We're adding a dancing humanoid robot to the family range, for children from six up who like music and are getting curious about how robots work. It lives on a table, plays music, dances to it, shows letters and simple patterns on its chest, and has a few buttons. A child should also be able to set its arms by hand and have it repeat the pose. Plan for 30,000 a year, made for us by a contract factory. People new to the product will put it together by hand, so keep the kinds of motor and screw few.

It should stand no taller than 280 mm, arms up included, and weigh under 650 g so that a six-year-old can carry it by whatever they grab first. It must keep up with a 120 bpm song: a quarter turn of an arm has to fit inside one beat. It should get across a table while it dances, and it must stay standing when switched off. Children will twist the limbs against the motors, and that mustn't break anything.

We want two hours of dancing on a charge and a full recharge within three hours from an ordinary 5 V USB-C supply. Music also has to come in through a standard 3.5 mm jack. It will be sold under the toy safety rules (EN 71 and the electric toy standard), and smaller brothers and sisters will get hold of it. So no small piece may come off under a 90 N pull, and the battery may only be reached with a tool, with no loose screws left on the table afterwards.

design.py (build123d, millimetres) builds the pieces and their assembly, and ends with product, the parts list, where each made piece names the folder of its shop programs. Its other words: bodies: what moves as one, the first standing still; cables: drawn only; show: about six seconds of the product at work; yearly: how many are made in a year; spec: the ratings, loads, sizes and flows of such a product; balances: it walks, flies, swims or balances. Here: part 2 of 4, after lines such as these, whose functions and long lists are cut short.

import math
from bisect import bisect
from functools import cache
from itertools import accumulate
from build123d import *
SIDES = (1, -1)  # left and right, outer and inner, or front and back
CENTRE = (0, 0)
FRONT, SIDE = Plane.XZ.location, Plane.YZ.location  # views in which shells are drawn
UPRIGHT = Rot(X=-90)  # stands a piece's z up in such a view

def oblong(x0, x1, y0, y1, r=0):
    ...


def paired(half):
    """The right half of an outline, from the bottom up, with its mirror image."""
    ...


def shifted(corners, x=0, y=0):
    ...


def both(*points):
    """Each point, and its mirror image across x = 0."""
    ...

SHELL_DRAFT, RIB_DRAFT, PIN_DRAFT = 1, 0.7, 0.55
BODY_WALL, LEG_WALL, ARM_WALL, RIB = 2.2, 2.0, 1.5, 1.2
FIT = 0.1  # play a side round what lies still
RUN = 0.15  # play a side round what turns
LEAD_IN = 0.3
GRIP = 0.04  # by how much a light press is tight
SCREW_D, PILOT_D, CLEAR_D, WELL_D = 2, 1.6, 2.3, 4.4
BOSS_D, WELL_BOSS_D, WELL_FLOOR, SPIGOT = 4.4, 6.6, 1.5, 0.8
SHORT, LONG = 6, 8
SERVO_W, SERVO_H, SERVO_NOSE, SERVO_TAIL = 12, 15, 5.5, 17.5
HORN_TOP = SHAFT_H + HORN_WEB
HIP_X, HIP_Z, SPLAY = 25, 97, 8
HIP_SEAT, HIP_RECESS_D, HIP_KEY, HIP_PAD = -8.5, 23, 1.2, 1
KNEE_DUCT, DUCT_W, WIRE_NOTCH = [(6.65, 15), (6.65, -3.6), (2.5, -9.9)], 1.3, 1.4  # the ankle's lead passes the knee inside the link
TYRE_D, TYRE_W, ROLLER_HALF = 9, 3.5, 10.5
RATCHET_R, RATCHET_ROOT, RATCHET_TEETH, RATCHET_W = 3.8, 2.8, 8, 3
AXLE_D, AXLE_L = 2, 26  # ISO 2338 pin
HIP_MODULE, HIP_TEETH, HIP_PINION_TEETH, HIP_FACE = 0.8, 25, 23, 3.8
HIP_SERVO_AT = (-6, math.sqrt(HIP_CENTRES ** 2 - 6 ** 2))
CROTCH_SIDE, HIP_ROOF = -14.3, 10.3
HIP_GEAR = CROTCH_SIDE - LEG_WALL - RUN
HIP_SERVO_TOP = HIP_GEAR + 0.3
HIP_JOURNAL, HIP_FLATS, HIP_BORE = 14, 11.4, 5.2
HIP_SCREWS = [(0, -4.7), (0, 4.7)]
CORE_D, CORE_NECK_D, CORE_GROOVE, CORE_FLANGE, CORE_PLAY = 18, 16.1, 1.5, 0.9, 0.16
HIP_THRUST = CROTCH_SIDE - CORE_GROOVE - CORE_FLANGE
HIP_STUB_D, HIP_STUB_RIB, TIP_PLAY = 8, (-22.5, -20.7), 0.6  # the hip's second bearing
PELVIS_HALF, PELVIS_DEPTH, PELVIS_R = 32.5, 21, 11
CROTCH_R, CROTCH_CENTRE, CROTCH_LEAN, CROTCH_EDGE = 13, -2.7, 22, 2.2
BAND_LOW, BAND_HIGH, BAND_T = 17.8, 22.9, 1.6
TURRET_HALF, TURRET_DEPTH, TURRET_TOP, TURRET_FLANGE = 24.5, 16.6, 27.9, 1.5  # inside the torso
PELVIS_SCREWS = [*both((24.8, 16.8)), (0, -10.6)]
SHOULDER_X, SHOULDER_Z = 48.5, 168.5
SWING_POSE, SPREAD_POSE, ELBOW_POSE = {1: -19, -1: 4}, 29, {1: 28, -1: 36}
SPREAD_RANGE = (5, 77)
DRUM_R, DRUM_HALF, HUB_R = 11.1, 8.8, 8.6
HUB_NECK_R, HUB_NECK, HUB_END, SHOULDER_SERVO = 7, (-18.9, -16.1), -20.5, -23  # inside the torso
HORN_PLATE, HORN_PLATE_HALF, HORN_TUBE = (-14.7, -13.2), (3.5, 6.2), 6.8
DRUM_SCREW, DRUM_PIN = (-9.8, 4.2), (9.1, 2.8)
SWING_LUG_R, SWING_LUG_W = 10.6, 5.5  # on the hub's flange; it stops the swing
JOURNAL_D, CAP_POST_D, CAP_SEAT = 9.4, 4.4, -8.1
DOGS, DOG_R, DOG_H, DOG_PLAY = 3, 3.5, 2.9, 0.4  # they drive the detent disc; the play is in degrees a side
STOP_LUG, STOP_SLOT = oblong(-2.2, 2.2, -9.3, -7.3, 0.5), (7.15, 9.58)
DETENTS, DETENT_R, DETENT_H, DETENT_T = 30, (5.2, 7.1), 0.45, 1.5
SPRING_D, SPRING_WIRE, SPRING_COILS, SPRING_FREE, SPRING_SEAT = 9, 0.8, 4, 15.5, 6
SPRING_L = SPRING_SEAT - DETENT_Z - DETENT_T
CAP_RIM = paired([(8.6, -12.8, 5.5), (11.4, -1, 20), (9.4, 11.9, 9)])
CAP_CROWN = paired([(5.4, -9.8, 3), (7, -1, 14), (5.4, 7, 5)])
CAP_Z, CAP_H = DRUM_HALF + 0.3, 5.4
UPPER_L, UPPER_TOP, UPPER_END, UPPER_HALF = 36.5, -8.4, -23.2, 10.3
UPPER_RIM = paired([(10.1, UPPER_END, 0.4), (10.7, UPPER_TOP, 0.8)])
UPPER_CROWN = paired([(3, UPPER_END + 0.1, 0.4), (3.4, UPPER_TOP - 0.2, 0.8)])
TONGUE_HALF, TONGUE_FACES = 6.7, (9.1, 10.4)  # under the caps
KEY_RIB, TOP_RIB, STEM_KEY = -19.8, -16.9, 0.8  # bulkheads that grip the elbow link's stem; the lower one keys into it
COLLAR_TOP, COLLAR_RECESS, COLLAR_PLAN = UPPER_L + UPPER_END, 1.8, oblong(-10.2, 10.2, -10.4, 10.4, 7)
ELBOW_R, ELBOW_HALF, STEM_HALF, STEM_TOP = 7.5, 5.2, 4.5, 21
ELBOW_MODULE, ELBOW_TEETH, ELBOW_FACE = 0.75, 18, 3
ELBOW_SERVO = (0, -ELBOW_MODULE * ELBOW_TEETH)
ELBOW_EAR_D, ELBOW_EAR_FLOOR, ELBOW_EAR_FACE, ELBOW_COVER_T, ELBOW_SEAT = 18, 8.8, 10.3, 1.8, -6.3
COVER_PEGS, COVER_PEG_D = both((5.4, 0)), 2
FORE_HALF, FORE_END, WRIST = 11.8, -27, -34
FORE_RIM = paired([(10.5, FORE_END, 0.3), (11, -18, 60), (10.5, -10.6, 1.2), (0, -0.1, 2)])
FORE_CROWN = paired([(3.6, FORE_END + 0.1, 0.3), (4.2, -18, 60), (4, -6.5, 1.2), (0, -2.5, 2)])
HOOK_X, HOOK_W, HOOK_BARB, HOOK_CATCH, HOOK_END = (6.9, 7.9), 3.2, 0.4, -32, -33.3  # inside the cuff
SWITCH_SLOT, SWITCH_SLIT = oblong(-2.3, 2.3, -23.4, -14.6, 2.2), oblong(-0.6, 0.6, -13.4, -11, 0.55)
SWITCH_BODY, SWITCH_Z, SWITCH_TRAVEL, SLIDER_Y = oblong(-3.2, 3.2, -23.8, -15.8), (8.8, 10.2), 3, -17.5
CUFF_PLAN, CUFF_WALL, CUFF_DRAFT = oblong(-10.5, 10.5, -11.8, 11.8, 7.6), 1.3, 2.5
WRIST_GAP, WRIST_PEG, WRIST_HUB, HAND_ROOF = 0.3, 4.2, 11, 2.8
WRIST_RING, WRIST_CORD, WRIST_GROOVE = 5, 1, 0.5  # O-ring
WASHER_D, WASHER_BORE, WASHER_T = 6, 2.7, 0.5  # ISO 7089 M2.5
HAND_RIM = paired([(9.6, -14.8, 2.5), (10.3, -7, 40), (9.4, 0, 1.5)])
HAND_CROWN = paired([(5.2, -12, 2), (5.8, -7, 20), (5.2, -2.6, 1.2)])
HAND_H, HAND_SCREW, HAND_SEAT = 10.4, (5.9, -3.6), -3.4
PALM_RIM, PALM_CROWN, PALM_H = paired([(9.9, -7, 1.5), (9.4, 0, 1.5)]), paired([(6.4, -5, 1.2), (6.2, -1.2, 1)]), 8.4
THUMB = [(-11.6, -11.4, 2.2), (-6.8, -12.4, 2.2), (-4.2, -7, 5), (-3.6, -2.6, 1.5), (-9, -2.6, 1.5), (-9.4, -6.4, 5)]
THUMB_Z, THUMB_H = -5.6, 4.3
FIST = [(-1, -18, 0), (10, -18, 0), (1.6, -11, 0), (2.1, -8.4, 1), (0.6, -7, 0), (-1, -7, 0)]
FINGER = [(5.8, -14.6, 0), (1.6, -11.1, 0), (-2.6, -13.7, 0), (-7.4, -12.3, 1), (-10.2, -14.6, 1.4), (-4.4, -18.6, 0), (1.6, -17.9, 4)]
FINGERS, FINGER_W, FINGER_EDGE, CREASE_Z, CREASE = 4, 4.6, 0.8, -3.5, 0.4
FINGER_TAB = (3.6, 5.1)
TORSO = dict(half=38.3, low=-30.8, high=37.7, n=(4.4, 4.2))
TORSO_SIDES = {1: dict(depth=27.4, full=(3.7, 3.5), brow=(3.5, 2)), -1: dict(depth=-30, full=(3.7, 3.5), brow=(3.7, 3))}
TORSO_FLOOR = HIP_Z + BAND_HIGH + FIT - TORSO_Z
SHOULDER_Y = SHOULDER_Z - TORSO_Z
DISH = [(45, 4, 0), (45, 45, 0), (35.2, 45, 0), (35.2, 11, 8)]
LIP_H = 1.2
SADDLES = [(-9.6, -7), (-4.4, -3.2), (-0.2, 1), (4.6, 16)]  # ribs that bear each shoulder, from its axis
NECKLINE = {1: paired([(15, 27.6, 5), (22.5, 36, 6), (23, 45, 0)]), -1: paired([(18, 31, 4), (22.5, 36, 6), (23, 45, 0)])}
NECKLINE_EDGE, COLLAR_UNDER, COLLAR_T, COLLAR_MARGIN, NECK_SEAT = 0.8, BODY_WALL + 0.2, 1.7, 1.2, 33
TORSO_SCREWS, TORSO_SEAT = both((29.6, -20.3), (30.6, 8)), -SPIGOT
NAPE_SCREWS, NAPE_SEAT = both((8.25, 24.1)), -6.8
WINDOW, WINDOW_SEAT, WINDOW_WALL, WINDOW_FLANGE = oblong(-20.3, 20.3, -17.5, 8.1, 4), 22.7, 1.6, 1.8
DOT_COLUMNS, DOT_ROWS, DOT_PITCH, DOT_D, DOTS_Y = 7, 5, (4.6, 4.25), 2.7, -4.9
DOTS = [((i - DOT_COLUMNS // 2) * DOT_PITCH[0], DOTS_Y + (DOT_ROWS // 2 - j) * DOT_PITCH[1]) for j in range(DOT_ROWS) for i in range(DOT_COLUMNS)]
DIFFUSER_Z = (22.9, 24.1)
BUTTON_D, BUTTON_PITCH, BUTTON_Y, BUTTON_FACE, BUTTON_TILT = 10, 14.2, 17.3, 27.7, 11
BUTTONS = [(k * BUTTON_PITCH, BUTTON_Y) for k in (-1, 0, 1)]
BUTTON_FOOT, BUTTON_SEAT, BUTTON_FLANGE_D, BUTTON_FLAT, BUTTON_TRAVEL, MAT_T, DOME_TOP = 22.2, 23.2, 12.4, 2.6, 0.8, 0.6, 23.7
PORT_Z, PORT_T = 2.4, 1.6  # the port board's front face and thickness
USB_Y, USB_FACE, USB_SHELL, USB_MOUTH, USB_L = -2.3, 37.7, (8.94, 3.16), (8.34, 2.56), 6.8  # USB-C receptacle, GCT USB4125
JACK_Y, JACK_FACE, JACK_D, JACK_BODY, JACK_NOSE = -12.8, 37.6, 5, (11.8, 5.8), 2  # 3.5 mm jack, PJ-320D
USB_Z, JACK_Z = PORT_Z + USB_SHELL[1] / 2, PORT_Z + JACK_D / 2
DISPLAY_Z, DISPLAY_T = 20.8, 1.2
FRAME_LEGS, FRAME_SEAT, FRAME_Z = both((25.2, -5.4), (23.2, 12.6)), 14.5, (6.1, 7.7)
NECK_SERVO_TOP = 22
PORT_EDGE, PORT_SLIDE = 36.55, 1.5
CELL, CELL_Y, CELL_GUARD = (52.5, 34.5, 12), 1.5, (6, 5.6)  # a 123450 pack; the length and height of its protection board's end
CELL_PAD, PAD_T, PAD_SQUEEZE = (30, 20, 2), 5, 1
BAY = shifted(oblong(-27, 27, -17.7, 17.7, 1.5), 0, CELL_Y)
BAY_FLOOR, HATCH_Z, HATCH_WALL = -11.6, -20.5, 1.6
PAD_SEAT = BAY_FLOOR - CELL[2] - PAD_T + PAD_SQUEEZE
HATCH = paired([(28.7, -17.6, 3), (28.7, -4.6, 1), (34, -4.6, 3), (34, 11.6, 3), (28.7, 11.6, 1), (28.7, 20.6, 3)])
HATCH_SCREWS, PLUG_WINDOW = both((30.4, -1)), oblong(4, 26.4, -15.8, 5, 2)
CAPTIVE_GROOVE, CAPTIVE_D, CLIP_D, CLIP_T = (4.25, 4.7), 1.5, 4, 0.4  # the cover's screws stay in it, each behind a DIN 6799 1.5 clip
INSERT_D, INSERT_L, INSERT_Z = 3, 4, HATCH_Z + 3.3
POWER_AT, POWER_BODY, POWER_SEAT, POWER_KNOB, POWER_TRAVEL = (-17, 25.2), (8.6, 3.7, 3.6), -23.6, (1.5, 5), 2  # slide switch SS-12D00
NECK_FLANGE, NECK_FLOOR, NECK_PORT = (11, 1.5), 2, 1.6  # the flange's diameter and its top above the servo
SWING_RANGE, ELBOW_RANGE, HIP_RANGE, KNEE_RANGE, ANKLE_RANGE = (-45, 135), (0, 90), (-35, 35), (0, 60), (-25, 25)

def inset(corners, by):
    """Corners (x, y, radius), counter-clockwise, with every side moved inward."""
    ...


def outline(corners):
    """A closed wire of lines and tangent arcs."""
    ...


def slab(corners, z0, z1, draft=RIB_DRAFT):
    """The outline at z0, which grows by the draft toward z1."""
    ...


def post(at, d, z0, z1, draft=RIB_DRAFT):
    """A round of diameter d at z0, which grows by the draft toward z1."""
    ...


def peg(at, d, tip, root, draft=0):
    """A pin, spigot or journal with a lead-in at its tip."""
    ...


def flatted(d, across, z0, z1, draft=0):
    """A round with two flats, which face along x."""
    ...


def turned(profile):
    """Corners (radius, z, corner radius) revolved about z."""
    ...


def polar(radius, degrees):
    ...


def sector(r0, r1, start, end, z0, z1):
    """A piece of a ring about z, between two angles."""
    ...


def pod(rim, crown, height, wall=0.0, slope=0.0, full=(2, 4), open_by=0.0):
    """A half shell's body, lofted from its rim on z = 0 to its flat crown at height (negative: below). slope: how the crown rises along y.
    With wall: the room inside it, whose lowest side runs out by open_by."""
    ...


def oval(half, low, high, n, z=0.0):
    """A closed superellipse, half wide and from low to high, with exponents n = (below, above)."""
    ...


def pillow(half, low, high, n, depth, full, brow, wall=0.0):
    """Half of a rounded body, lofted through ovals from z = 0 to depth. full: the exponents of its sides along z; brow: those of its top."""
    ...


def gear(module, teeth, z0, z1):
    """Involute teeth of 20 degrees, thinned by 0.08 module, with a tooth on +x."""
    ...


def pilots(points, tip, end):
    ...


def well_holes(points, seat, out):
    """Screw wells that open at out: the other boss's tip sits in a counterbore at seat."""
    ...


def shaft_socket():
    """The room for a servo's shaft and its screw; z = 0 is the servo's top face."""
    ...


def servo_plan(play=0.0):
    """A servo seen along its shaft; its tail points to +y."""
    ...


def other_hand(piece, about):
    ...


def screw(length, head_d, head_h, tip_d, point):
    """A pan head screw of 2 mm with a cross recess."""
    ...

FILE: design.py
def make_roller():
    """A spool with a ratchet in its middle and a seat for a tyre at each end. The axle is a light press in its middle; if that loosens, the spool turns on it."""
    pitch = 360 / RATCHET_TEETH
    teeth = [(*polar(r, pitch * k + a), 0) for k in range(RATCHET_TEETH) for r, a in ((RATCHET_ROOT, -8), (RATCHET_ROOT, 17), (RATCHET_R, 18), (RATCHET_R, 25))]
    with BuildPart() as roller:
        add(slab(teeth, -RATCHET_W / 2, RATCHET_W / 2, 0))
        add([post(CENTRE, 2 * RATCHET_ROOT - 0.6, s * ROLLER_HALF, 0, 0.8) for s in SIDES])
        add([post(CENTRE, AXLE_D - 0.08, 0, s * ROLLER_HALF, PIN_DRAFT) for s in SIDES], mode=Mode.SUBTRACT)
    return roller.part


def make_tyre():
    bore = RATCHET_ROOT - 0.5
    with BuildPart() as tyre:
        add(turned([(bore, 0, 0), (TYRE_D / 2, 0, 0.6), (TYRE_D / 2, TYRE_W, 0.6), (bore, TYRE_W, 0)]))
    return tyre.part


def make_axle():
    with BuildPart() as axle:
        Cylinder(AXLE_D / 2, AXLE_L, align=(Align.CENTER, Align.CENTER, Align.MIN))
        chamfer(axle.edges().filter_by(GeomType.CIRCLE), 0.2)
    return axle.part


# ---------------------------------------------------------------- hips and pelvis
def hip_recess(face, way, hub=7.8):
    """Cores a hip gear out to an even wall."""
    return post(CENTRE, 14, face + way * 2, face, 2) - post(CENTRE, hub, face + way * 2, face, -2)


def hip_journal(play=0.0):
    return post(CENTRE, HIP_JOURNAL - 0.1 + play, HIP_SEAT, HIP_THRUST - RUN, 0.5)


def make_hip_shaft():
    """The hip's gear between its two hollow journals; the long one's flats key into the thigh."""
    end, face, tip = HIP_SEAT + HIP_KEY, HIP_GEAR - HIP_FACE, HIP_STUB_RIB[0] - FIT
    with BuildPart() as shaft:
        add([gear(HIP_MODULE, HIP_TEETH, face, HIP_THRUST - RUN), hip_journal(), flatted(HIP_JOURNAL - 0.1, HIP_FLATS, end, HIP_SEAT), peg(CENTRE, HIP_STUB_D - RUN, tip, face)])
        chamfer(shaft.edges().group_by(Axis.Z)[-1], LEAD_IN)
        add([post(CENTRE, HIP_BORE, end, tip, 0.5), *pilots(HIP_SCREWS, end, HIP_GEAR + 1), hip_recess(face, 1, HIP_STUB_D + 0.3),
             *(post((1.15 * y, x), 1.6, HIP_SEAT - 1.5, face) for x, y in HIP_SCREWS)], mode=Mode.SUBTRACT)
    return shaft.part


def make_hip_core():
    """The dark drum between pelvis and thigh is the hip's bush. The pelvis's halves close on its groove, and its two ends take the thrust."""
    r, neck, flange = CORE_D / 2, CORE_NECK_D / 2, CROTCH_SIDE - CORE_GROOVE
    with BuildPart() as core:
        add(turned([(0, HIP_THRUST, 0), (r - 0.1, HIP_THRUST, 0), (r - 0.1, flange - 0.05, 0), (neck, flange, 0), (neck, CROTCH_SIDE, 0), (r, CROTCH_SIDE + 0.05, 0),
                    (r - 0.1, HIP_SEAT - RUN, 0.5), (0, HIP_SEAT - RUN, 0)]))
        add(hip_journal(CORE_PLAY), mode=Mode.SUBTRACT)
    return core.part


def pinion(module, teeth, width, *recess):
    with BuildPart() as wheel:
        add(gear(module, teeth, 0.3, 0.3 + width))
        add([*shaft_socket(), post(CENTRE, WELL_D + 0.6, HORN_TOP, 6, 0), *recess], mode=Mode.SUBTRACT)
    return wheel.part


def make_hip_pinion():
    return pinion(HIP_MODULE, HIP_PINION_TEETH, HIP_FACE, hip_recess(0.3 + HIP_FACE, -1))


def waist_plan(half, depth, r, low, high):
    """A rounded plan, with draft toward front and back, from low to high."""
    lean = 0.4
    return Rot(X=-90) * slab([(half - lean, -depth, r), (half, 0, 0), (half - lean, depth, r), (lean - half, depth, r), (-half, 0, 0), (lean - half, -depth, r)], low, high, 0)


def leg_plane(s):
    """Seen from the front: x along the hip's axis, y up the leg."""
    return Pos(X=s * HIP_X) * Rot(Z=s * SPLAY)


def hip_bay(s, along, up, z0, z1, draft=RIB_DRAFT, r=0):
    return leg_plane(s) * slab(oblong(s * along[0], s * along[1], *up, r), z0, z1, draft)


def tier(side, half, depth, r, low, high):
    return waist_plan(half, depth, r, low - 1, high + 1) & slab(oblong(-40, 40, low, high), 0, side * 25, -RIB_DRAFT)


def pelvis_body(side, wall=0.0):
    """Crotch, skirt, the seat of the waist band, and the turret that the torso grips."""
    apex = CROTCH_CENTRE - CROTCH_R / math.sin(math.radians(CROTCH_LEAN))
    profile = inset(paired([(0, apex, CROTCH_R), (PELVIS_DEPTH + 0.3, apex + (PELVIS_DEPTH + 0.3) / math.tan(math.radians(CROTCH_LEAN)), 12), (PELVIS_DEPTH + 0.3, 30, 0)]), wall)
    skirt = tier(side, PELVIS_HALF - wall, PELVIS_DEPTH - wall, PELVIS_R - wall, -20, BAND_LOW - wall) & (Rot(Y=90) * slab(profile, -40, 40, 0))
    bays = [hip_bay(s, (CROTCH_SIDE - wall, 30), (-30, HIP_ROOF + wall), 0, side * 25, r=2.5 + wall) for s in SIDES]
    blank, skirt = skirt, skirt.cut(*bays)
    if not wall:
        skirt = skirt.solid().fillet(CROTCH_EDGE, [e for e in new_edges(blank, *bays, combined=skirt) if abs(e.center().Z) > 0.1])
    seat = tier(side, PELVIS_HALF - BAND_T - 0.4 - wall, PELVIS_DEPTH - BAND_T - 0.4 - wall, PELVIS_R - BAND_T - wall, BAND_LOW - 3.6, BAND_HIGH - wall)
    return skirt.fuse(seat, tier(side, TURRET_HALF - wall, TURRET_DEPTH - wall, 4 - wall, BAND_LOW, TURRET_TOP - wall))


def along_hip(s, shape):
    return leg_plane(s) * Rot(Y=90 * s) * shape


def hip_bore(s):
    """The close seat of the bush, with the rooms of its two flanges and of the gear."""
    flange, tips = CROTCH_SIDE - CORE_GROOVE, HIP_MODULE * (HIP_TEETH + 2) + 2 * TIP_PLAY
    return along_hip(s, post(CENTRE, CORE_NECK_D + GRIP, flange, CROTCH_SIDE + 0.5, 0).fuse(
        post(CENTRE, CORE_D + FIT, CROTCH_SIDE, CROTCH_SIDE + 1, 0), post(CENTRE, CORE_D + FIT, HIP_THRUST, flange, 0), post(CENTRE, tips, HIP_GEAR - HIP_FACE - 0.2, HIP_THRUST + FIT, 0)))


def hip_pinion_room(s):
    """In the front half, round the tips of the pinion."""
    (back, up), r = HIP_SERVO_AT, HIP_MODULE * (HIP_PINION_TEETH + 2) / 2 + TIP_PLAY
    along = HIP_GEAR - HIP_FACE - TIP_PLAY, HIP_GEAR + 0.1
    nose = along_hip(s, post((s * back, up), 2 * r, along[0] - 1, along[1] + 1, 0)) + hip_bay(s, (along[0] - 1, along[1] + 1), (up - r, up + r), -back, 0)
    return nose & hip_bay(s, along, (up - r - 1, up + r + 1), 0, 18, -PIN_DRAFT)


def waist_hole(side):
    return slab(oblong(-3.5, 3.5, TURRET_TOP - 4, TURRET_TOP + 1), 7 if side > 0 else -9.5, 0)


def pelvis_half(side):
    root, low, high = side * 24, HIP_SERVO_AT[1] - SERVO_W / 2, HIP_SERVO_AT[1] + SERVO_W / 2
    back, reach = HIP_SERVO_TOP + SERVO_H, side * ((SERVO_NOSE + SERVO_TAIL) / 2 + FIT)
    ribs = [hip_bay(s, (x, x + RIB), (low - 2, high + 4), 0, root) for s in SIDES for x in (HIP_SERVO_TOP + 2, back - 3.5)]
    ribs += [hip_bay(s, HIP_STUB_RIB, (-20, HIP_STUB_D / 2 + 1.6), 0, root, PIN_DRAFT) for s in SIDES]
    if side < 0:
        ribs += [slab(oblong(-4.6, 4.6, -20, PELVIS_SCREWS[2][1] + 2), 0, root), *(hip_bay(s, (HIP_SERVO_TOP - 1.5, HIP_SERVO_TOP + 0.5), (high - 4, high + 5), -6, root) for s in SIDES)]
    ribs += [post(p, BOSS_D if side > 0 else WELL_BOSS_D, 0, root) for p in PELVIS_SCREWS]
    ribs += [slab(oblong(0.84 * x, x, y - RIB / 2, y + RIB / 2) if side > 0 else oblong(0.88 * x, 1.2 * x, y - 1, y + 5), 0, root) for x, y in PELVIS_SCREWS[:2]]
    with BuildPart() as half:
        add(pelvis_body(side))
        add(tier(side, TURRET_HALF + TURRET_FLANGE, TURRET_DEPTH + TURRET_FLANGE, 5, BAND_HIGH + BODY_WALL + 0.3, TURRET_TOP))
        add(pelvis_body(side, LEG_WALL).cut(*ribs), mode=Mode.SUBTRACT)
        add([*(hip_bay(s, (HIP_SERVO_TOP - 0.05, back + 0.05), (low - 0.05, high + 0.05), reach, 0, 0.5) for s in SIDES), *(hip_bore(s) for s in SIDES), waist_hole(side),
             *(along_hip(s, post(CENTRE, HIP_STUB_D, HIP_STUB_RIB[0] - 0.5, HIP_STUB_RIB[1] + 0.5, 0)) for s in SIDES)], mode=Mode.SUBTRACT)
        if side > 0:
            add([peg(p, BOSS_D, -SPIGOT, 0) for p in PELVIS_SCREWS])
            add([*pilots(PELVIS_SCREWS, -SPIGOT, 7), *(hip_pinion_room(s) for s in SIDES)], mode=Mode.SUBTRACT)
        else:
            ducts = [hip_bay(s, (HIP_SERVO_TOP + 1, back), (HIP_SERVO_AT[1] - WIRE_NOTCH, HIP_SERVO_AT[1] + WIRE_NOTCH), reach - DUCT_W, 0) for s in SIDES]
            add([*well_holes(PELVIS_SCREWS, -SPIGOT, root), *ducts], mode=Mode.SUBTRACT)
    return half.part


def make_pelvis_front():
    return pelvis_half(1)


def make_pelvis_back():
    return pelvis_half(-1)


def make_waist_band():
    """Drawn upright, on its lower edge."""
    plan, height = oblong(0.2 - PELVIS_HALF, PELVIS_HALF - 0.2, 0.1 - PELVIS_DEPTH, PELVIS_DEPTH - 0.1, PELVIS_R), BAND_HIGH - BAND_LOW
    with BuildPart() as band:
        add(slab(plan, 0, height, -RIB_DRAFT))
        add(slab(inset(plan, BAND_T), height, 0), mode=Mode.SUBTRACT)
        add([Pos(X=s * (PELVIS_HALF - 0.2)) * Rot(Z=45) * slab(oblong(-0.25, 0.25, -0.25, 0.25), 0, height, 1) for s in SIDES], mode=Mode.SUBTRACT)
    return band.part


# ---------------------------------------------------------------- shoulder
def along_x(shape):
    return Rot(Y=90) * shape


def on_side(side):
    return slab(oblong(-60, 60, -60, 60), 0, side * 60, 0)


def drum_body(side, wall=0.0):
    """A drum about the spread hinge, and the hub about the swing axis."""
    r, h = DRUM_R - wall, side * (DRUM_HALF - wall)
    neck, end, shoulder = HUB_NECK_R - 0.9 * wall, HUB_END + 0.5 - 1.5 * wall, HUB_NECK[1] + wall
    hub = along_x(turned([(0, end, 0), (neck, end, 0), (neck, shoulder, 0), (HUB_R - wall, shoulder + 0.15, 0), (HUB_R - wall, -4, 0), (0, -4, 0)]))
    return turned([(0, 0, 0), (r, 0, 0), (r - 0.15, h, 0.9), (0, h, 0)]) + (hub & on_side(side))


def drum_notch(side):
    """Where the arm's leads leave the drum."""
    return Rot(Z=sum(SPREAD_RANGE) / 2) * slab(oblong(-3, 3, -DRUM_R - 1, 2 - DRUM_R), side * 2, 0, 0)


def stop_slot(side):
    """The arc in which a cap's lug runs; its ends stop the spread."""
    (low, high), corner = sorted((side * (DRUM_HALF - ARM_WALL - 0.5), side * 10)), 12
    return [sector(*STOP_SLOT, 270 + SPREAD_RANGE[0] - corner, 270 + SPREAD_RANGE[1] + corner, low, high), *(Rot(Z=a) * slab(inset(STOP_LUG, -0.04), low, high, 0) for a in SPREAD_RANGE)]


def detent_teeth(z, way, every=1):
    """Radial ridges that stand on z."""
    ridge = lambda r: Wire.make_polygon([(r, -(half := r * math.tan(math.pi / DETENTS) * 0.92), z), (r, half, z), (r, 0, z + way * DETENT_H)])
    tooth = Solid.make_loft([ridge(r) for r in DETENT_R], ruled=True)
    return [Rot(Z=360 * k / DETENTS) * tooth for k in range(0, DETENTS, every)]


def drum_half(side):
    root, (plate_y, plate_z) = side * 12, HORN_PLATE_HALF
    ribs = [slab(oblong(HUB_NECK[1], HORN_PLATE[1] + 1.2, -plate_y - 1.3, plate_y + 1.3), side * 3.6, root), post(DRUM_SCREW, BOSS_D if side > 0 else WELL_BOSS_D, 0, root), post(DRUM_PIN, 3.4, 0, root)]
    with BuildPart() as half:
        add(drum_body(side))
        add(along_x(turned([(5, HUB_END - 0.05, 0), (HUB_R - 0.1, HUB_END + 0.2, 0), (HUB_R - 0.1, HUB_NECK[0] - 0.1, 0), (5, HUB_NECK[0] + 0.15, 0)])) & on_side(side))
        if side < 0:
            add(slab(oblong(HUB_END + 0.25, HUB_NECK[0] - 0.15, -SWING_LUG_W, 0), -SWING_LUG_R, -5) & along_x(post(CENTRE, 2 * SWING_LUG_R, HUB_END, HUB_NECK[0], 0)))
        add(drum_body(side, ARM_WALL).cut(*ribs), mode=Mode.SUBTRACT)
        add([slab(oblong(HORN_PLATE[0] - 0.05, HORN_PLATE[1] + 0.05, -plate_y - 0.05, plate_y + 0.05), side * (plate_z + FIT), 0), drum_notch(side),
             post(CENTRE, JOURNAL_D + 2 * RUN, 0, root, 0), *stop_slot(side)], mode=Mode.SUBTRACT)
        if side > 0:
            add([peg(DRUM_SCREW, BOSS_D, -SPIGOT, 0), peg(DRUM_PIN, 1.35, -1.5, 0)])
            add(pilots([DRUM_SCREW], -SPIGOT, 5.2), mode=Mode.SUBTRACT)
        else:
            add([Rot(Z=SPREAD_POSE) * ridge for ridge in detent_teeth(ARM_WALL - DRUM_HALF, 1)])
            add([*well_holes([DRUM_SCREW], -SPIGOT, root), post(DRUM_PIN, 1.5, 0, -2.5, 0)], mode=Mode.SUBTRACT)
    return half.part


@cache
def make_drum_front_left():
    return drum_half(1)


@cache
def make_drum_back_left():
    return drum_half(-1)


def make_drum_front_right():
    return other_hand(make_drum_front_left(), Plane.YZ)


def make_drum_back_right():
    return other_hand(make_drum_back_left(), Plane.YZ)


def make_shoulder_horn():
    """A tube on the servo's shaft; the drum's halves close on its plate."""
    low, high = (x - SHOULDER_SERVO for x in HORN_PLATE)
    with BuildPart() as horn:
        add([post(CENTRE, HORN_TUBE - 0.1, 0.2, low, 0.55), slab(oblong(-HORN_PLATE_HALF[1], HORN_PLATE_HALF[1], -HORN_PLATE_HALF[0], HORN_PLATE_HALF[0], 0.8), low, high, 0)])
        add([*shaft_socket(), post(CENTRE, WELL_D - 0.1, HORN_TOP, high)], mode=Mode.SUBTRACT)
    return horn.part


def dogs(reach, z0, z1, play=0.0):
    return [sector(1, reach, 360 * k / DOGS - play, 360 * (k + 0.5) / DOGS + play, z0, z1) for k in range(DOGS)]


def make_detent_disc():
    """Slides on the back cap's dogs; the spring presses its teeth between the drum's ridges."""
    with BuildPart() as disc:
        add([post(CENTRE, 2 * DETENT_R[1] + 0.2, 0, DETENT_T, 0), post(CENTRE, SPRING_D - 2 * SPRING_WIRE - 0.4, DETENT_T, DETENT_T + 1.4, 0)])
        add([Rot(Z=180 / DETENTS) * tooth for tooth in detent_teeth(0, -1, every=5)])
        add([post(CENTRE, CAP_POST_D + 2 * FIT, -1, 4, 0), *dogs(DOG_R + FIT, -1, 4, DOG_PLAY)], mode=Mode.SUBTRACT)
    return disc.part


def make_detent_spring():
    with BuildPart() as spring:
        with BuildSketch():
            Circle(SPRING_D / 2)
            Circle(SPRING_D / 2 - SPRING_WIRE, mode=Mode.SUBTRACT)
        extrude(amount=SPRING_L)
    return spring.part


def cap_body(side, wall=0.0):
    return Pos(Z=side * CAP_Z) * pod(CAP_RIM, CAP_CROWN, side * CAP_H, wall, full=(2, 2.4))


def cap_notch(side):
    return slab(oblong(-7.6, 7.6, -16, -7), side * (TONGUE_FACES[1] + 0.4), side * (CAP_Z - 0.5), 20)


def cap(side):
    """The caps grip the upper arm's tongues between ribs, and their journals turn in the drum."""
    root = side * (CAP_Z + CAP_H - 1)
    ribs = [slab(oblong(s * TONGUE_HALF, s * (TONGUE_HALF + RIB), -4.5, 4.5), side * CAP_Z, root) for s in SIDES]
    with BuildPart() as part:
        add(cap_body(side))
        add(cap_body(side, ARM_WALL).cut(*ribs), mode=Mode.SUBTRACT)
        add(cap_notch(side), mode=Mode.SUBTRACT)
        add([post(CENTRE, JOURNAL_D + 2.4, side * (TONGUE_FACES[1] + FIT), root), slab(STOP_LUG, side * (DRUM_HALF - ARM_WALL + 0.1), root, PIN_DRAFT)])
        if side > 0:
            add(post(CENTRE, JOURNAL_D - 0.05, SPRING_SEAT, root, PIN_DRAFT))
            add(post(CENTRE, SPRING_D - 2 * SPRING_WIRE, root - 0.5, SPRING_SEAT), mode=Mode.SUBTRACT)
            add(peg(CENTRE, CAP_POST_D - 2 * FIT, CAP_SEAT, root, PIN_DRAFT))
            add(pilots([CENTRE], CAP_SEAT, CAP_SEAT + 12), mode=Mode.SUBTRACT)
        else:
            add(peg(CENTRE, JOURNAL_D - 0.05, ARM_WALL - DRUM_HALF, root, PIN_DRAFT))
            add([dog.chamfer(LEAD_IN, None, dog.edges().group_by(Axis.Z)[-1].filter_by(GeomType.LINE)) for dog in dogs(DOG_R, ARM_WALL - DRUM_HALF, ARM_WALL - DRUM_HALF + DOG_H)])
            add([post(CENTRE, CAP_POST_D, CAP_SEAT, 0, 0), post(CENTRE, CLEAR_D, CAP_SEAT, -20, 0), post(CENTRE, WELL_D + 1, CAP_SEAT - WELL_FLOOR, -20)], mode=Mode.SUBTRACT)
    return part.part


def make_shoulder_cap_front():
    return cap(1)


def make_shoulder_cap_back():
    return cap(-1)


# ---------------------------------------------------------------- upper arm and elbow
def upper_body(wall=0.0):
    """With wall: the room inside, which is open toward the drum."""
    rim, crown = ([(x, y + wall * (2.5 if y > UPPER_END + 1 else lift), r) for x, y, r in c] for c, lift in ((UPPER_RIM, 0), (UPPER_CROWN, 0.7)))
    return pod(rim, crown, UPPER_HALF, wall, full=(2, 2.8))


def between(half_width):
    """What lies between two faces of the tongues, which lean with the draft."""
    return UPRIGHT * slab(paired([(half_width - 0.15, -12, 0), (half_width, 0, 0)]), -14, 14, 0)


def stem_notch(half, y0, y1):
    return slab(oblong(-half, half, y0, y1), ELBOW_HALF, 0)


def upper_openings():
    """The drum's room, the eyes for the caps' journals and stop lugs, and the way of the elbow link's stem."""
    return [along_x(post(CENTRE, 2 * DRUM_R + 0.6, -12, 12, 0)) & between(TONGUE_FACES[0]), along_x(post(CENTRE, JOURNAL_D + 0.2, -12, 12, 0)),
            along_x(slab(inset(STOP_LUG, -RUN), -12, 12, 0)), stem_notch(STEM_HALF - GRIP, UPPER_END - 3, UPPER_END + 2.5)]


def make_upper_arm_half():
    """Outer and inner halves are alike. Their tongues close round the caps' journals, and their end wall and two bulkheads on the elbow link's stem."""
    tongue = along_x(slab([(-TONGUE_HALF, -9, 0), (TONGUE_HALF, -9, 0), (TONGUE_HALF, TONGUE_HALF, 3), (-TONGUE_HALF, TONGUE_HALF, 3)], -12, 12, 0))
    bulkheads = [slab(oblong(-12, 12, y, y + RIB), 0, 12) - stem_notch(half, y - 1, y + 2) for y, half in ((KEY_RIB, STEM_HALF - STEM_KEY), (TOP_RIB, STEM_HALF - GRIP))]
    with BuildPart() as half:
        add(upper_body())
        add(upper_body(ARM_WALL).cut(*bulkheads), mode=Mode.SUBTRACT)
        add(tongue & between(TONGUE_FACES[1]))
        add(upper_openings(), mode=Mode.SUBTRACT)
    return half.part


def make_elbow_collar():
    """Drawn upright on the elbow's axis: mitred for the forearm's swing, scalloped for its ears."""
    mitre = FRONT * slab([(0, 0.2, 0), (14, 14.2, 0), (-14, 14.2, 0)], -12, 12, 0)
    with BuildPart() as collar:
        add(slab(COLLAR_PLAN, COLLAR_TOP, 4, -2) & mitre)
        add([FRONT * post(CENTRE, 2 * ELBOW_R + FIT, -6, 6, 0), *(FRONT * post(CENTRE, ELBOW_EAR_D + 0.5, s * (ELBOW_HALF + FIT), s * 12, 0) for s in SIDES),
             slab(inset(COLLAR_PLAN, 1.4), COLLAR_TOP - COLLAR_RECESS, 15, 0), slab(oblong(-STEM_HALF - FIT, STEM_HALF + FIT, -ELBOW_HALF - FIT, ELBOW_HALF + FIT), 3, 15)], mode=Mode.SUBTRACT)
    return collar.part


def link_body(wall=0.0):
    top = ELBOW_HALF - wall
    return post(CENTRE, 2 * (ELBOW_R - wall), -ELBOW_HALF, top, -RIB_DRAFT) + slab(oblong(1.7 * wall - STEM_HALF, STEM_HALF - 1.7 * wall, 0, STEM_TOP + wall), -ELBOW_HALF, top, -RIB_DRAFT)


def make_elbow_link():
    """The grey roll of the elbow, with the gear that the forearm's pinion runs round; the leads lie in its hollow."""
    key = UPPER_L + KEY_RIB
    grooves = [slab(oblong(s * (STEM_HALF - STEM_KEY - 0.05), s * 6, key - 0.08, key + RIB + 0.08), -ELBOW_HALF, ELBOW_HALF, PIN_DRAFT) for s in SIDES]
    with BuildPart() as link:
        add([link_body(), gear(ELBOW_MODULE, ELBOW_TEETH, ELBOW_HALF, ELBOW_HALF + 0.3 + ELBOW_FACE)])
        add(link_body(1.3) - post(CENTRE, 7.2, -ELBOW_HALF, ELBOW_HALF), mode=Mode.SUBTRACT)
        add([post(CENTRE, BOSS_D + 0.25, -ELBOW_HALF, ELBOW_EAR_FLOOR), *grooves], mode=Mode.SUBTRACT)
    return link.part


def make_elbow_pinion():
    return pinion(ELBOW_MODULE, ELBOW_TEETH, ELBOW_FACE)


def make_elbow_cover():
    r = ELBOW_EAR_D / 2 - 0.1
    with BuildPart() as cover:
        add(turned([(0, 0, 0), (r, 0, 0), (r - 0.05, ELBOW_COVER_T, 1.6), (0, ELBOW_COVER_T, 0)]))
        add([peg(p, COVER_PEG_D, -1.3, 0) for p in COVER_PEGS])
    return cover.part


# ---------------------------------------------------------------- forearm and hand
def fore_body(side, wall=0.0):
    return pod(FORE_RIM, FORE_CROWN, side * FORE_HALF, wall, full=(2, 2.7), open_by=2.5 * wall)


def fore_rooms(side):
    """The rooms of the elbow's roll and of its gear."""
    return [post(CENTRE, 2 * ELBOW_R + 0.7, side * (ELBOW_HALF + 0.25), 0), post(CENTRE, ELBOW_EAR_D - 2.5, side * ELBOW_EAR_FLOOR, 0)]


def cuff_hook(s, side):
    (x0, x1), barb = HOOK_X, HOOK_X[1] + HOOK_BARB
    corners = [(x0, HOOK_END, 0), (x1 - 0.2, HOOK_END, 0), (barb, HOOK_CATCH - 0.4, 0), (barb, HOOK_CATCH, 0), (x1, HOOK_CATCH, 0), (x1, FORE_END + 1, 0), (x0, FORE_END + 1, 0)]
    return slab([(s * x, y, r) for x, y, r in corners][::s], 0, side * HOOK_W, 0)


def fore_pocket(side):
    return Pos(ELBOW_SERVO) * Rot(Z=180) * slab(servo_plan(0.05), ELBOW_HALF + 0.05 if side > 0 else ELBOW_HALF - SERVO_H - 0.05, 0)


def pinion_room():
    return post(ELBOW_SERVO, ELBOW_MODULE * (ELBOW_TEETH + 2) + 0.5, ELBOW_EAR_FLOOR, ELBOW_HALF + 0.25)

def forearm_half(side):
    root = side * 13
    ribs = [post(CENTRE, ELBOW_EAR_D + 2.6, side * ELBOW_EAR_FLOOR, root), slab(oblong(-12, 12, FORE_END + 0.5, FORE_END + 1.7), side * 3.2, root),
            *(slab(oblong(s * (HOOK_X[0] - 0.1), s * 12, FORE_END - 3, FORE_END + 1.9), 0, root) for s in SIDES)]
    if side < 0:
        ribs += [slab(oblong(s * 3.4, s * 12, -15.4, -13.4), -ELBOW_HALF, root) for s in SIDES]
    else:
        ribs += [slab(oblong(s * 3.3, s * 4.4, -26, -20.6), SWITCH_Z[0], root) for s in SIDES]
    with BuildPart() as half:
        add(fore_body(side))
        add(post(CENTRE, ELBOW_EAR_D + 0.4, side * ELBOW_EAR_FACE, root), mode=Mode.SUBTRACT)
        add(post(CENTRE, ELBOW_EAR_D - 0.1, side * ELBOW_EAR_FACE, side * (ELBOW_HALF + 0.25)))
        add(fore_body(side, ARM_WALL).cut(*ribs, post(CENTRE, ELBOW_EAR_D + 2, side * (ELBOW_HALF + 0.25), root) & slab(oblong(-12, 12, -5.6, 12), 0, root, 0)), mode=Mode.SUBTRACT)
        add([*fore_rooms(side), fore_pocket(side), *(post(p, COVER_PEG_D + FIT, side * 8, root, 0) for p in COVER_PEGS)], mode=Mode.SUBTRACT)
        add([cuff_hook(s, side) for s in SIDES])
        if side > 0:
            add(peg(CENTRE, BOSS_D, ELBOW_SEAT, ELBOW_EAR_FLOOR + 0.5, RIB_DRAFT))
            add([*pilots([CENTRE], ELBOW_SEAT, 6), slab(SWITCH_SLOT, 9, root, 2), slab(SWITCH_SLIT, 9.5, root, 2),
                 slab(inset(SWITCH_BODY, -0.05), SWITCH_Z[1], 8, 0), post(ELBOW_SERVO, WELL_D + 0.6, FORE_HALF - ARM_WALL, 8, 0), pinion_room()], mode=Mode.SUBTRACT)
        else:
            add(post(CENTRE, WELL_BOSS_D, ELBOW_SEAT + SPIGOT, -ELBOW_EAR_FLOOR - 0.5))
            add([*well_holes([CENTRE], ELBOW_SEAT, root), slab(oblong(SERVO_W / 2 - 1, HOOK_X[0] - 0.1, FORE_END - 1, FORE_END + 2.4), -7.2, 0)], mode=Mode.SUBTRACT)
    return half.part


def make_forearm_outer():
    return forearm_half(1)


def make_forearm_inner():
    return forearm_half(-1)


def make_teach_switch():
    """A flat slide switch: its body."""
    with BuildPart() as body:
        add(slab(SWITCH_BODY, *SWITCH_Z, 0))
        add(slab(oblong(-1.05, 1.05, SLIDER_Y - 1.1 - SWITCH_TRAVEL, SLIDER_Y + 1.1), SWITCH_Z[0] + 0.5, SWITCH_Z[1], 0), mode=Mode.SUBTRACT)
    return body.part


def make_teach_slider():
    with BuildPart() as slider:
        add([slab(oblong(-1, 1, SLIDER_Y - 1.1, SLIDER_Y + 1.1), SWITCH_Z[0] + 0.55, SWITCH_Z[1] + 0.2, 0), slab(oblong(-2.1, 2.1, SLIDER_Y - 2.7, SLIDER_Y + 2.7, 2), SWITCH_Z[1] + 0.1, FORE_HALF + 0.9, 0)])
        fillet(slider.edges().group_by(Axis.Z)[-1], 0.6)
    return slider.part


def cuff_windows():
    return [slab(oblong(s * (HOOK_X[0] - 0.6), s * (HOOK_X[1] + 1.1), -HOOK_W - FIT, HOOK_W + FIT), HOOK_CATCH + 0.05, WRIST - 1, 0) for s in SIDES]


def make_cuff():
    """Drawn upright. It snaps on the hooks of both forearm halves and so holds them together; the hand turns all round on its peg."""
    floor, tail = WRIST + CUFF_WALL, ELBOW_SERVO[1] - SERVO_TAIL - FIT
    ribs = [slab(oblong(s * (HOOK_X[1] + 0.05), s * 12, -HOOK_W - 1, HOOK_W + 1), HOOK_CATCH, FORE_END, -RIB_DRAFT) for s in SIDES]
    ribs += [slab(oblong(s * 6.4, s * 12, t * (HOOK_W + FIT), t * (HOOK_W + FIT + 1)), FORE_END, floor) for s in SIDES for t in SIDES]
    with BuildPart() as cuff:
        add(slab(CUFF_PLAN, FORE_END, WRIST, -CUFF_DRAFT))
        fillet(cuff.edges().group_by(Axis.Z)[0], 2.2)
        add(slab(inset(CUFF_PLAN, CUFF_WALL), FORE_END, floor, -CUFF_DRAFT).cut(*ribs), mode=Mode.SUBTRACT)
        add(post(CENTRE, WRIST_HUB, tail, floor, 0))
        add([*cuff_windows(), post(CENTRE, WRIST_RING + 2 * WRIST_CORD + 0.5, WRIST, WRIST + WRIST_GROOVE, 0)], mode=Mode.SUBTRACT)
        add(peg(CENTRE, WRIST_PEG, WRIST - WRIST_GAP - HAND_ROOF, WRIST + WRIST_GROOVE))
        add(pilots([CENTRE], WRIST - WRIST_GAP - HAND_ROOF, tail), mode=Mode.SUBTRACT)
    return cuff.part


def make_wrist_ring():
    with BuildPart() as ring:
        Torus((WRIST_RING + WRIST_CORD) / 2, WRIST_CORD / 2)
    return ring.part


def make_wrist_washer():
    with BuildPart() as washer:
        Cylinder(WASHER_D / 2, WASHER_T, align=(Align.CENTER, Align.CENTER, Align.MIN))
        Hole(WASHER_BORE / 2)
    return washer.part


def wrist_rooms():
    """The eye for the cuff's peg, and the room of its washer."""
    return [UPRIGHT * post(CENTRE, WRIST_PEG + 2 * RUN, -3, 1, 0), UPRIGHT * post(CENTRE, WASHER_D + 0.4, -HAND_ROOF - 5, -HAND_ROOF, 0)]


def across_hand(corners, x0, x1):
    return Rot(Y=-90) * slab(corners, -x0, -x1, 0)


def hand_body(wall=0.0):
    return pod(HAND_RIM, HAND_CROWN, HAND_H, wall, full=(2, 3.4))


def fist_rooms():
    """The fist's hollow, and the slot for the fingers' tab."""
    return [across_hand(FIST, -12, 12), across_hand(oblong(0, FINGER_TAB[1] + 0.05, -16, -10), -5.1, 5.1)]


def make_hand_back():
    ribs = [slab(oblong(-4, 4, -HAND_ROOF, 1), 0, 12, 0.1), *(post(p, BOSS_D, 0, 12) for p in both(HAND_SCREW)), *(slab(oblong(s * 1.6, s * 3, -14, -8), FINGER_TAB[1] + 0.05, 12) for s in SIDES)]
    with BuildPart() as back:
        add(hand_body())
        add(hand_body(ARM_WALL).cut(*ribs), mode=Mode.SUBTRACT)
        add([*fist_rooms(), *wrist_rooms(), *pilots(both(HAND_SCREW), 0, 6)], mode=Mode.SUBTRACT)
    return back.part


def palm_body(wall=0.0):
    return pod(PALM_RIM, PALM_CROWN, -PALM_H, wall, full=(2, 3.4))


@cache
def make_palm_left():
    dowel = (-HAND_SCREW[0], HAND_SCREW[1])
    with BuildPart() as palm:
        add([palm_body(), Pos(Z=THUMB_Z) * pod(THUMB, inset(THUMB, 1.2), -THUMB_H - 0.3, full=(2, 2.4)),
             slab(inset(THUMB, 0.05), THUMB_Z - 0.2, 0, 0) & slab(inset(PALM_RIM, -0.1), THUMB_Z - 0.2, 0, 0.6)])
        add(palm_body(ARM_WALL).cut(slab(oblong(-4, 4, -HAND_ROOF, 1), 0, -12, 0.1), post(HAND_SCREW, WELL_BOSS_D, 0, -12), post(dowel, 3, 0, -12)), mode=Mode.SUBTRACT)
        add(peg(dowel, PILOT_D - 0.15, 2, 0))
        add([*wrist_rooms(), post(HAND_SCREW, CLEAR_D, 0, -12, 0), post(HAND_SCREW, WELL_D - 0.2, HAND_SEAT, -12),
             Pos(-7, -6.8, THUMB_Z - THUMB_H - 0.3) * Rot(Z=-12) * slab(oblong(-3.5, 3.5, -0.2, 0.2), 0.6, -1, 25)], mode=Mode.SUBTRACT)
    return palm.part


def make_palm_right():
    return other_hand(make_palm_left(), Plane.YZ)


def finger_row(under=0.0):
    stations = [(FINGER_W * (k - FINGERS / 2) + x, edge) for k in range(FINGERS) for x, edge in ((0, FINGER_EDGE), (FINGER_EDGE, 0), (FINGER_W - FINGER_EDGE, 0))]
    narrowed = 1 - 2 * under / (FINGER_W * FINGERS)
    return Solid.make_loft([Rot(Y=-90) * Pos(Z=x * narrowed) * outline(inset(FINGER, edge + under)) for x, edge in (*stations, (FINGER_W * FINGERS / 2, FINGER_EDGE))], ruled=True)


def make_fingers():
    """Four curled fingers in one piece, creased at their middle joints; the tab is cemented into the back of the hand."""
    with BuildPart() as fingers:
        add(finger_row())
        add(slab(oblong(-12, 12, -22, -10), CREASE_Z - CREASE / 2, CREASE_Z + CREASE / 2, 0) - finger_row(CREASE), mode=Mode.SUBTRACT)
        add(UPRIGHT * slab(oblong(-4.9, 4.9, -FINGER_TAB[1] + 0.1, -FINGER_TAB[0]), -8, -14.4))
    return fingers.part


# ---------------------------------------------------------------- torso
@cache
def torso_skin(side, wall=0.0):
    return pillow(**TORSO, **TORSO_SIDES[side], wall=wall)


def torso_body(side, wall=0.0):
    """Flat underneath, dished round each shoulder, and behind with the bay for the cell."""
    cuts = [slab(oblong(-50, 50, -50, TORSO_FLOOR + wall), 0, side * 35), *(slab(inset([(s * x, y, r) for x, y, r in DISH][::s], -wall), 0, side * 35) for s in SIDES)]
    if side < 0:
        cuts += [slab(inset(BAY, -wall), BAY_FLOOR + wall, -35), slab(inset(HATCH, -FIT - 0.8 * wall), HATCH_Z + wall, -35)]
    return torso_skin(side, wall).cut(*cuts)


def seam_lip(form, side):
    """The tongue on a front shell's rim, or the rebate for it in the back shell's."""
    rim = lambda by: Face(oval(form["half"] - by, form["low"] + by, form["high"] - by, form["n"]))
    play = FIT * (side < 0)
    return Solid.extrude(rim(1.15 - play) - rim(BODY_WALL - 0.1 + 3 * play), (0, 0, -LIP_H - 2 * play))


def torso_lip(side):
    """Along the flank that has no ports; on the other, the screw bosses' spigots line the seam up."""
    grow = 0.3 * (side < 0)
    return seam_lip(TORSO, side) & slab(oblong(-50, 0, TORSO_FLOOR + 6 - grow, 3 + grow), -3, 3, 0)


def shoulder_bore(s):
    x0, x1 = (SHOULDER_X + x for x in HUB_NECK)
    steps = [(0, SHOULDER_X + HUB_END - 0.3), (HUB_R + 0.2, SHOULDER_X + HUB_END - 0.3), (HUB_R + 0.2, x0 + RUN), (HUB_NECK_R + RUN, x0 + RUN),
             (HUB_NECK_R + RUN, x1 - RUN), (HUB_R + 0.25, x1 - 0.02), (HUB_R + 0.4, 40), (0, 40)]
    return Pos(Y=SHOULDER_Y) * Rot(Y=90 * s) * turned([(r, z, 0) for r, z in steps])


def waist_opening(side):
    plan = waist_plan(TURRET_HALF + RUN, TURRET_DEPTH + RUN, 4, TORSO_FLOOR - 2, TORSO_FLOOR + BODY_WALL + 1)
    return plan & slab(oblong(-40, 40, TORSO_FLOOR - 1.4, 0), 0, side * 20, -3.5)


def neckline(side):
    return slab(NECKLINE[side], 0, side * 35)


def torso_outside(side):
    """With the neckline's edge rounded."""
    blank, opening = torso_body(side), neckline(side)
    body = blank.cut(opening).solid()
    return body.fillet(NECKLINE_EDGE, [e for e in new_edges(blank, opening, combined=body) if abs(e.center().Z) > 0.1])


def obround(size, x0, x1):
    """A length of the USB-C socket's section."""
    long, wide = size
    return along_x(slab(shifted(oblong(-wide / 2, wide / 2, -long / 2, long / 2, wide / 2 - 0.1), -USB_Z, USB_Y), x0, x1, 0))


def port_pins():
    x = TORSO["half"] - 4, TORSO["half"] + 15
    return [obround([size + 0.45 for size in USB_SHELL], *x), along_x(post((-JACK_Z, JACK_Y), JACK_D + 0.3, *x))]


def port_rooms():
    """The wall is thinned where the port board goes in, before it slides its sockets into their holes."""
    sockets = ((PORT_EDGE + RUN, USB_Y - 0.1, 6.4, USB_SHELL[1]), (JACK_FACE - PORT_SLIDE + RUN, JACK_Y, JACK_BODY[1] / 2 + FIT, JACK_D))
    return [slab(oblong(33, x, y - half, y + half), PORT_Z + height + 0.3, -1) for x, y, half, height in sockets]


def swing_stop(s, side):
    """A web round the shoulder's hub, whose lower edge the drum's lug meets: in front with the arm raised, behind with the arm drawn back."""
    (z, y), x = polar(SWING_LUG_R, -SWING_RANGE[0]), SHOULDER_X + HUB_END
    edge = y + z * math.tan(math.radians(RIB_DRAFT)) if side < 0 else -4
    web = slab(oblong(s * (x + 0.4), s * (x + 2), edge, 16), 0, side * 35) - along_x(post(CENTRE, 2 * HUB_R + 0.6, -40, 40, 0))
    if side > 0:
        web -= Rot(X=-SWING_RANGE[1]) * slab(oblong(-40, 40, -SWING_LUG_W - 0.03, 0), -16, 0, 0)
    return Pos(Y=SHOULDER_Y) * web


def swing_room(s):
    """Lets the drum's lug pass the corner of the cell's bay."""
    plan = oblong(s * (SHOULDER_X + HUB_END), s * (SHOULDER_X + HUB_NECK[0] + 0.05), -SWING_LUG_R, 0)
    return Pos(Y=SHOULDER_Y) * (slab(plan, -12, 0, PIN_DRAFT) & along_x(post(CENTRE, 2 * SWING_LUG_R + 0.6, -40, 40, 0)))


def torso_ribs(side):
    """The shoulders' bearings and stops, the webs that tie the screw bosses to the wall, and the shelf under the collar."""
    root, sill = side * 35, NECKLINE[side][0][1] - COLLAR_MARGIN - FIT
    bearings = [slab(oblong(s * (SHOULDER_X + HUB_NECK[0] + RUN + 0.1), s * 40, SHOULDER_Y + low, SHOULDER_Y + high), 0, root, PIN_DRAFT) for s in SIDES for low, high in SADDLES]
    r, shelf = (RIB / 2, 12) if side > 0 else (WELL_BOSS_D / 2 - 0.1, 3.5)
    webs = [slab(oblong(x, math.copysign(40, x), -30 if y < 0 else y - r, y + min(r, 2)), 0, root) for x, y in TORSO_SCREWS]
    webs += [slab(oblong(x - r, x + r, -30, y), 0, root) for x, y in TORSO_SCREWS if y < 0]
    return [*bearings, *(swing_stop(s, side) for s in SIDES), *webs, slab(oblong(-shelf, shelf, sill - 1.3, sill - 0.05), 19 if side > 0 else -15, root)]


def torso_openings(side):
    return [waist_opening(side), *(shoulder_bore(s) for s in SIDES)]


def button_flange(play, low):
    """Its flat keeps the button from turning."""
    return post(CENTRE, BUTTON_FLANGE_D + 2 * play, BUTTON_SEAT, low, 0) & slab(oblong(-7, 7, -7, BUTTON_FLAT + play), BUTTON_SEAT, low, 0)


def make_torso_front():
    ribs = [*torso_ribs(1), *(post(p, BOSS_D, 0, 35) for p in TORSO_SCREWS), *(post(p, 6, DISPLAY_Z, 35) for p in FRAME_LEGS), slab(inset(WINDOW, -WINDOW_FLANGE), WINDOW_SEAT, 35),
            *(post(p, BUTTON_FLANGE_D, BUTTON_SEAT, 35) for p in BUTTONS), slab(oblong(-20, 20, BUTTON_Y + BUTTON_FLAT + RUN + 0.1, BUTTON_Y + BUTTON_FLAT + 1.3), DISPLAY_Z + MAT_T, 35)]
    with BuildPart() as shell:
        add(torso_outside(1))
        add(torso_body(1, BODY_WALL).cut(*ribs), mode=Mode.SUBTRACT)
        add([torso_lip(1), *(peg(p, BOSS_D, TORSO_SEAT, 0) for p in TORSO_SCREWS), *(peg(p, BOSS_D, FRAME_SEAT, DISPLAY_Z + 0.5, RIB_DRAFT) for p in FRAME_LEGS)])
        add([*torso_openings(1), *port_pins(), *port_rooms(), slab(inset(WINDOW, -FIT), 20, 35), *(post(p, BUTTON_D + 2 * RUN, 20, 35, PIN_DRAFT) for p in BUTTONS),
             *(Pos(p) * button_flange(RUN, DISPLAY_Z + 0.7) for p in BUTTONS), *pilots(TORSO_SCREWS, TORSO_SEAT, 10), *pilots(FRAME_LEGS, FRAME_SEAT, 22.5)], mode=Mode.SUBTRACT)
    return shell.part


def power_plan(play=0.0):
    length, width, _ = POWER_BODY
    return inset(shifted(oblong(-length / 2, length / 2, -width / 2, width / 2), *POWER_AT), -play)


def knob_plan(travel, play=0.0):
    """The knob in its on position, and the way that it slides to off."""
    start, half = -POWER_TRAVEL / 2, POWER_KNOB[0] / 2
    return shifted(oblong(start - half, start + half + travel, -half - play, half + play), *POWER_AT)


def make_torso_back():
    """Ribs on the floor of the cell's bay keep the three servos and the neck post's flange in the frame, and a window in it reaches the cell's plug."""
    keepers = [slab(oblong(x - 0.6, x + 0.6, 8, 20), -SERVO_W / 2 - FIT, -35) for x, _ in both((11.8, 0), (17.6, 0))] + [slab(oblong(1.8, 3, 9, 20), -SERVO_NOSE - FIT, -35)]
    keepers += [slab(oblong(s * 1.6, s * 5.4, NECK_SERVO_TOP + 0.3, NECK_SERVO_TOP + NECK_FLANGE[1]), 0.15 - NECK_FLANGE[0] / 2, -35) for s in SIDES]
    ties = [slab(oblong(s * BAY[1][0], s * 31, SHOULDER_Y + low, SHOULDER_Y + high), BAY_FLOOR + BODY_WALL - FIT, -35) for s in SIDES for low, high in SADDLES[:2]]
    ribs = [*torso_ribs(-1), *keepers, *ties, *(post(p, WELL_BOSS_D, 0, -35) for p in TORSO_SCREWS), *(post(p, WELL_BOSS_D, NAPE_SEAT + SPIGOT - 0.2, -35) for p in NAPE_SCREWS),
            *(post(p, WELL_BOSS_D, INSERT_Z + INSERT_L + 1.5, -35) for p in HATCH_SCREWS), slab(power_plan(RIB), POWER_SEAT + POWER_BODY[2] - 0.6, -35)]
    nuts = [hole for p in HATCH_SCREWS for hole in (post(p, CLIP_D + 0.4, INSERT_Z, HATCH_Z), post(p, INSERT_D, INSERT_Z, INSERT_Z + INSERT_L + 0.3, 0))]
    with BuildPart() as shell:
        add(torso_outside(-1))
        add([torso_body(-1, BODY_WALL).cut(*ribs), torso_lip(-1)], mode=Mode.SUBTRACT)
        add([*torso_openings(-1), *well_holes(TORSO_SCREWS, TORSO_SEAT, -35), *well_holes(NAPE_SCREWS, NAPE_SEAT, -35), *nuts, slab(PLUG_WINDOW, BAY_FLOOR, BAY_FLOOR + BODY_WALL + 0.1, 0),
             *(swing_room(s) for s in SIDES), slab(power_plan(0.05), POWER_SEAT, POWER_SEAT + POWER_BODY[2]), slab(inset(knob_plan(POWER_TRAVEL), -RUN), POWER_SEAT, -35, 5)], mode=Mode.SUBTRACT)
    return shell.part


def make_power_switch():
    with BuildPart() as body:
        add(slab(power_plan(), POWER_SEAT, POWER_SEAT + POWER_BODY[2], 0))
        add(slab(knob_plan(POWER_TRAVEL, 0.05), POWER_SEAT, POWER_SEAT + 2, 0), mode=Mode.SUBTRACT)
    return body.part


def make_power_slider():
    with BuildPart() as slider:
        add(slab(knob_plan(0), POWER_SEAT - POWER_KNOB[1], POWER_SEAT + 1.95, 0))
        chamfer(slider.edges().group_by(Axis.Z)[0], 0.2)
    return slider.part


def hatch_room(wall):
    """Over the cell, with a flat seat for the pad, and over the two screws of the torso that the cover hides."""
    plans = [inset(BAY, wall - HATCH_WALL), *(inset(oblong(s * 26, s * 32.4, 2.8, 10, 1), wall - HATCH_WALL) for s in SIDES)]
    return torso_skin(-1, wall) & Solid.fuse(*(slab(plan, HATCH_Z, PAD_SEAT + wall - HATCH_WALL, -RIB_DRAFT) for plan in plans))


def make_battery_cover():
    """Only its foam pad touches the cell, which has 1.5 to swell in at its corners and 4 in the middle."""
    with BuildPart() as cover:
        add(torso_skin(-1) & slab(HATCH, HATCH_Z, -35, -RIB_DRAFT))
        add(hatch_room(HATCH_WALL), mode=Mode.SUBTRACT)
        add([hole for p in HATCH_SCREWS for hole in (post(p, CLEAR_D, HATCH_Z, -35, 0), post(p, WELL_D, HATCH_Z - WELL_FLOOR, -35))], mode=Mode.SUBTRACT)
    return cover.part


def make_cover_screw():
    with BuildPart() as captive:
        add(screw(LONG, 4, 1.6, 1.5, 0.24))
        add(turned(oblong(CAPTIVE_D / 2, SCREW_D, *(-z for z in CAPTIVE_GROOVE))), mode=Mode.SUBTRACT)
    return captive.part


def make_cover_clip():
    with BuildPart() as clip:
        with BuildSketch():
            Circle(CLIP_D / 2)
            Circle(CAPTIVE_D / 2, mode=Mode.SUBTRACT)
            Rectangle(CLIP_D, 0.85 * CAPTIVE_D, align=(Align.MIN, Align.CENTER), mode=Mode.SUBTRACT)
        extrude(amount=CLIP_T)
    return clip.part


def make_cover_insert():
    with BuildPart() as insert:
        Cylinder(INSERT_D / 2, INSERT_L, align=(Align.CENTER, Align.CENTER, Align.MAX))
        Hole(SCREW_D / 2)
    return insert.part


def make_cell():
    """The pouch, and at one end its taped protection board, over which the lead lies."""
    (length, width, height), (guard, step) = CELL, CELL_GUARD
    with BuildPart() as cell:
        with BuildSketch():
            RectangleRounded(length, width, 2)
        extrude(amount=height)
        fillet(cell.edges().group_by(Axis.Z)[0] + cell.edges().group_by(Axis.Z)[-1], 1.5)
        add(slab(oblong(length / 2 - guard, length, -width, width), step, height, 0), mode=Mode.SUBTRACT)
    return cell.part


def make_cell_pad():
    with BuildPart() as pad:
        with BuildSketch():
            RectangleRounded(*CELL_PAD)
        extrude(amount=PAD_T)
    return pad.part


def window_body(wall=0.0):
    return torso_skin(1, wall) & slab(inset(WINDOW, 0.85 * wall), DISPLAY_Z, 35, -RIB_DRAFT)


def make_display_window():
    with BuildPart() as window:
        add([window_body(), slab(inset(WINDOW, -WINDOW_FLANGE), DISPLAY_Z, WINDOW_SEAT - FIT, 0)])
        add(window_body(WINDOW_WALL).cut(*(slab(oblong(s * 16.3, s * 17.3, -20, 10), DIFFUSER_Z[1], 35) for s in SIDES)), mode=Mode.SUBTRACT)
        add([post(p, DOT_D, DIFFUSER_Z[1], 35, 0) for p in DOTS], mode=Mode.SUBTRACT)
    return window.part


def display_plan():
    return inset(WINDOW, 0.85 * WINDOW_WALL + 0.2)


def make_diffuser():
    """A milky plate with a stud for each dot."""
    with BuildPart() as diffuser:
        add([slab(display_plan(), *DIFFUSER_Z, 0), *(post(p, DOT_D - 0.1, DIFFUSER_Z[1], 28, -1) for p in DOTS)])
        add(torso_skin(1, 0.1), mode=Mode.INTERSECT)
    return diffuser.part


def make_light_baffle():
    with BuildPart() as baffle:
        add(slab(display_plan(), DISPLAY_Z, DIFFUSER_Z[0] - FIT, 0))
        with Locations((0, DOTS_Y)), GridLocations(*DOT_PITCH, DOT_COLUMNS, DOT_ROWS):
            Hole(1.55)
    return baffle.part


def button_body(wall=0.0):
    return post(CENTRE, BUTTON_D - 2 * wall, BUTTON_FOOT, 32, -RIB_DRAFT) - Pos(Z=BUTTON_FACE - wall) * Rot(X=-BUTTON_TILT) * on_side(1)
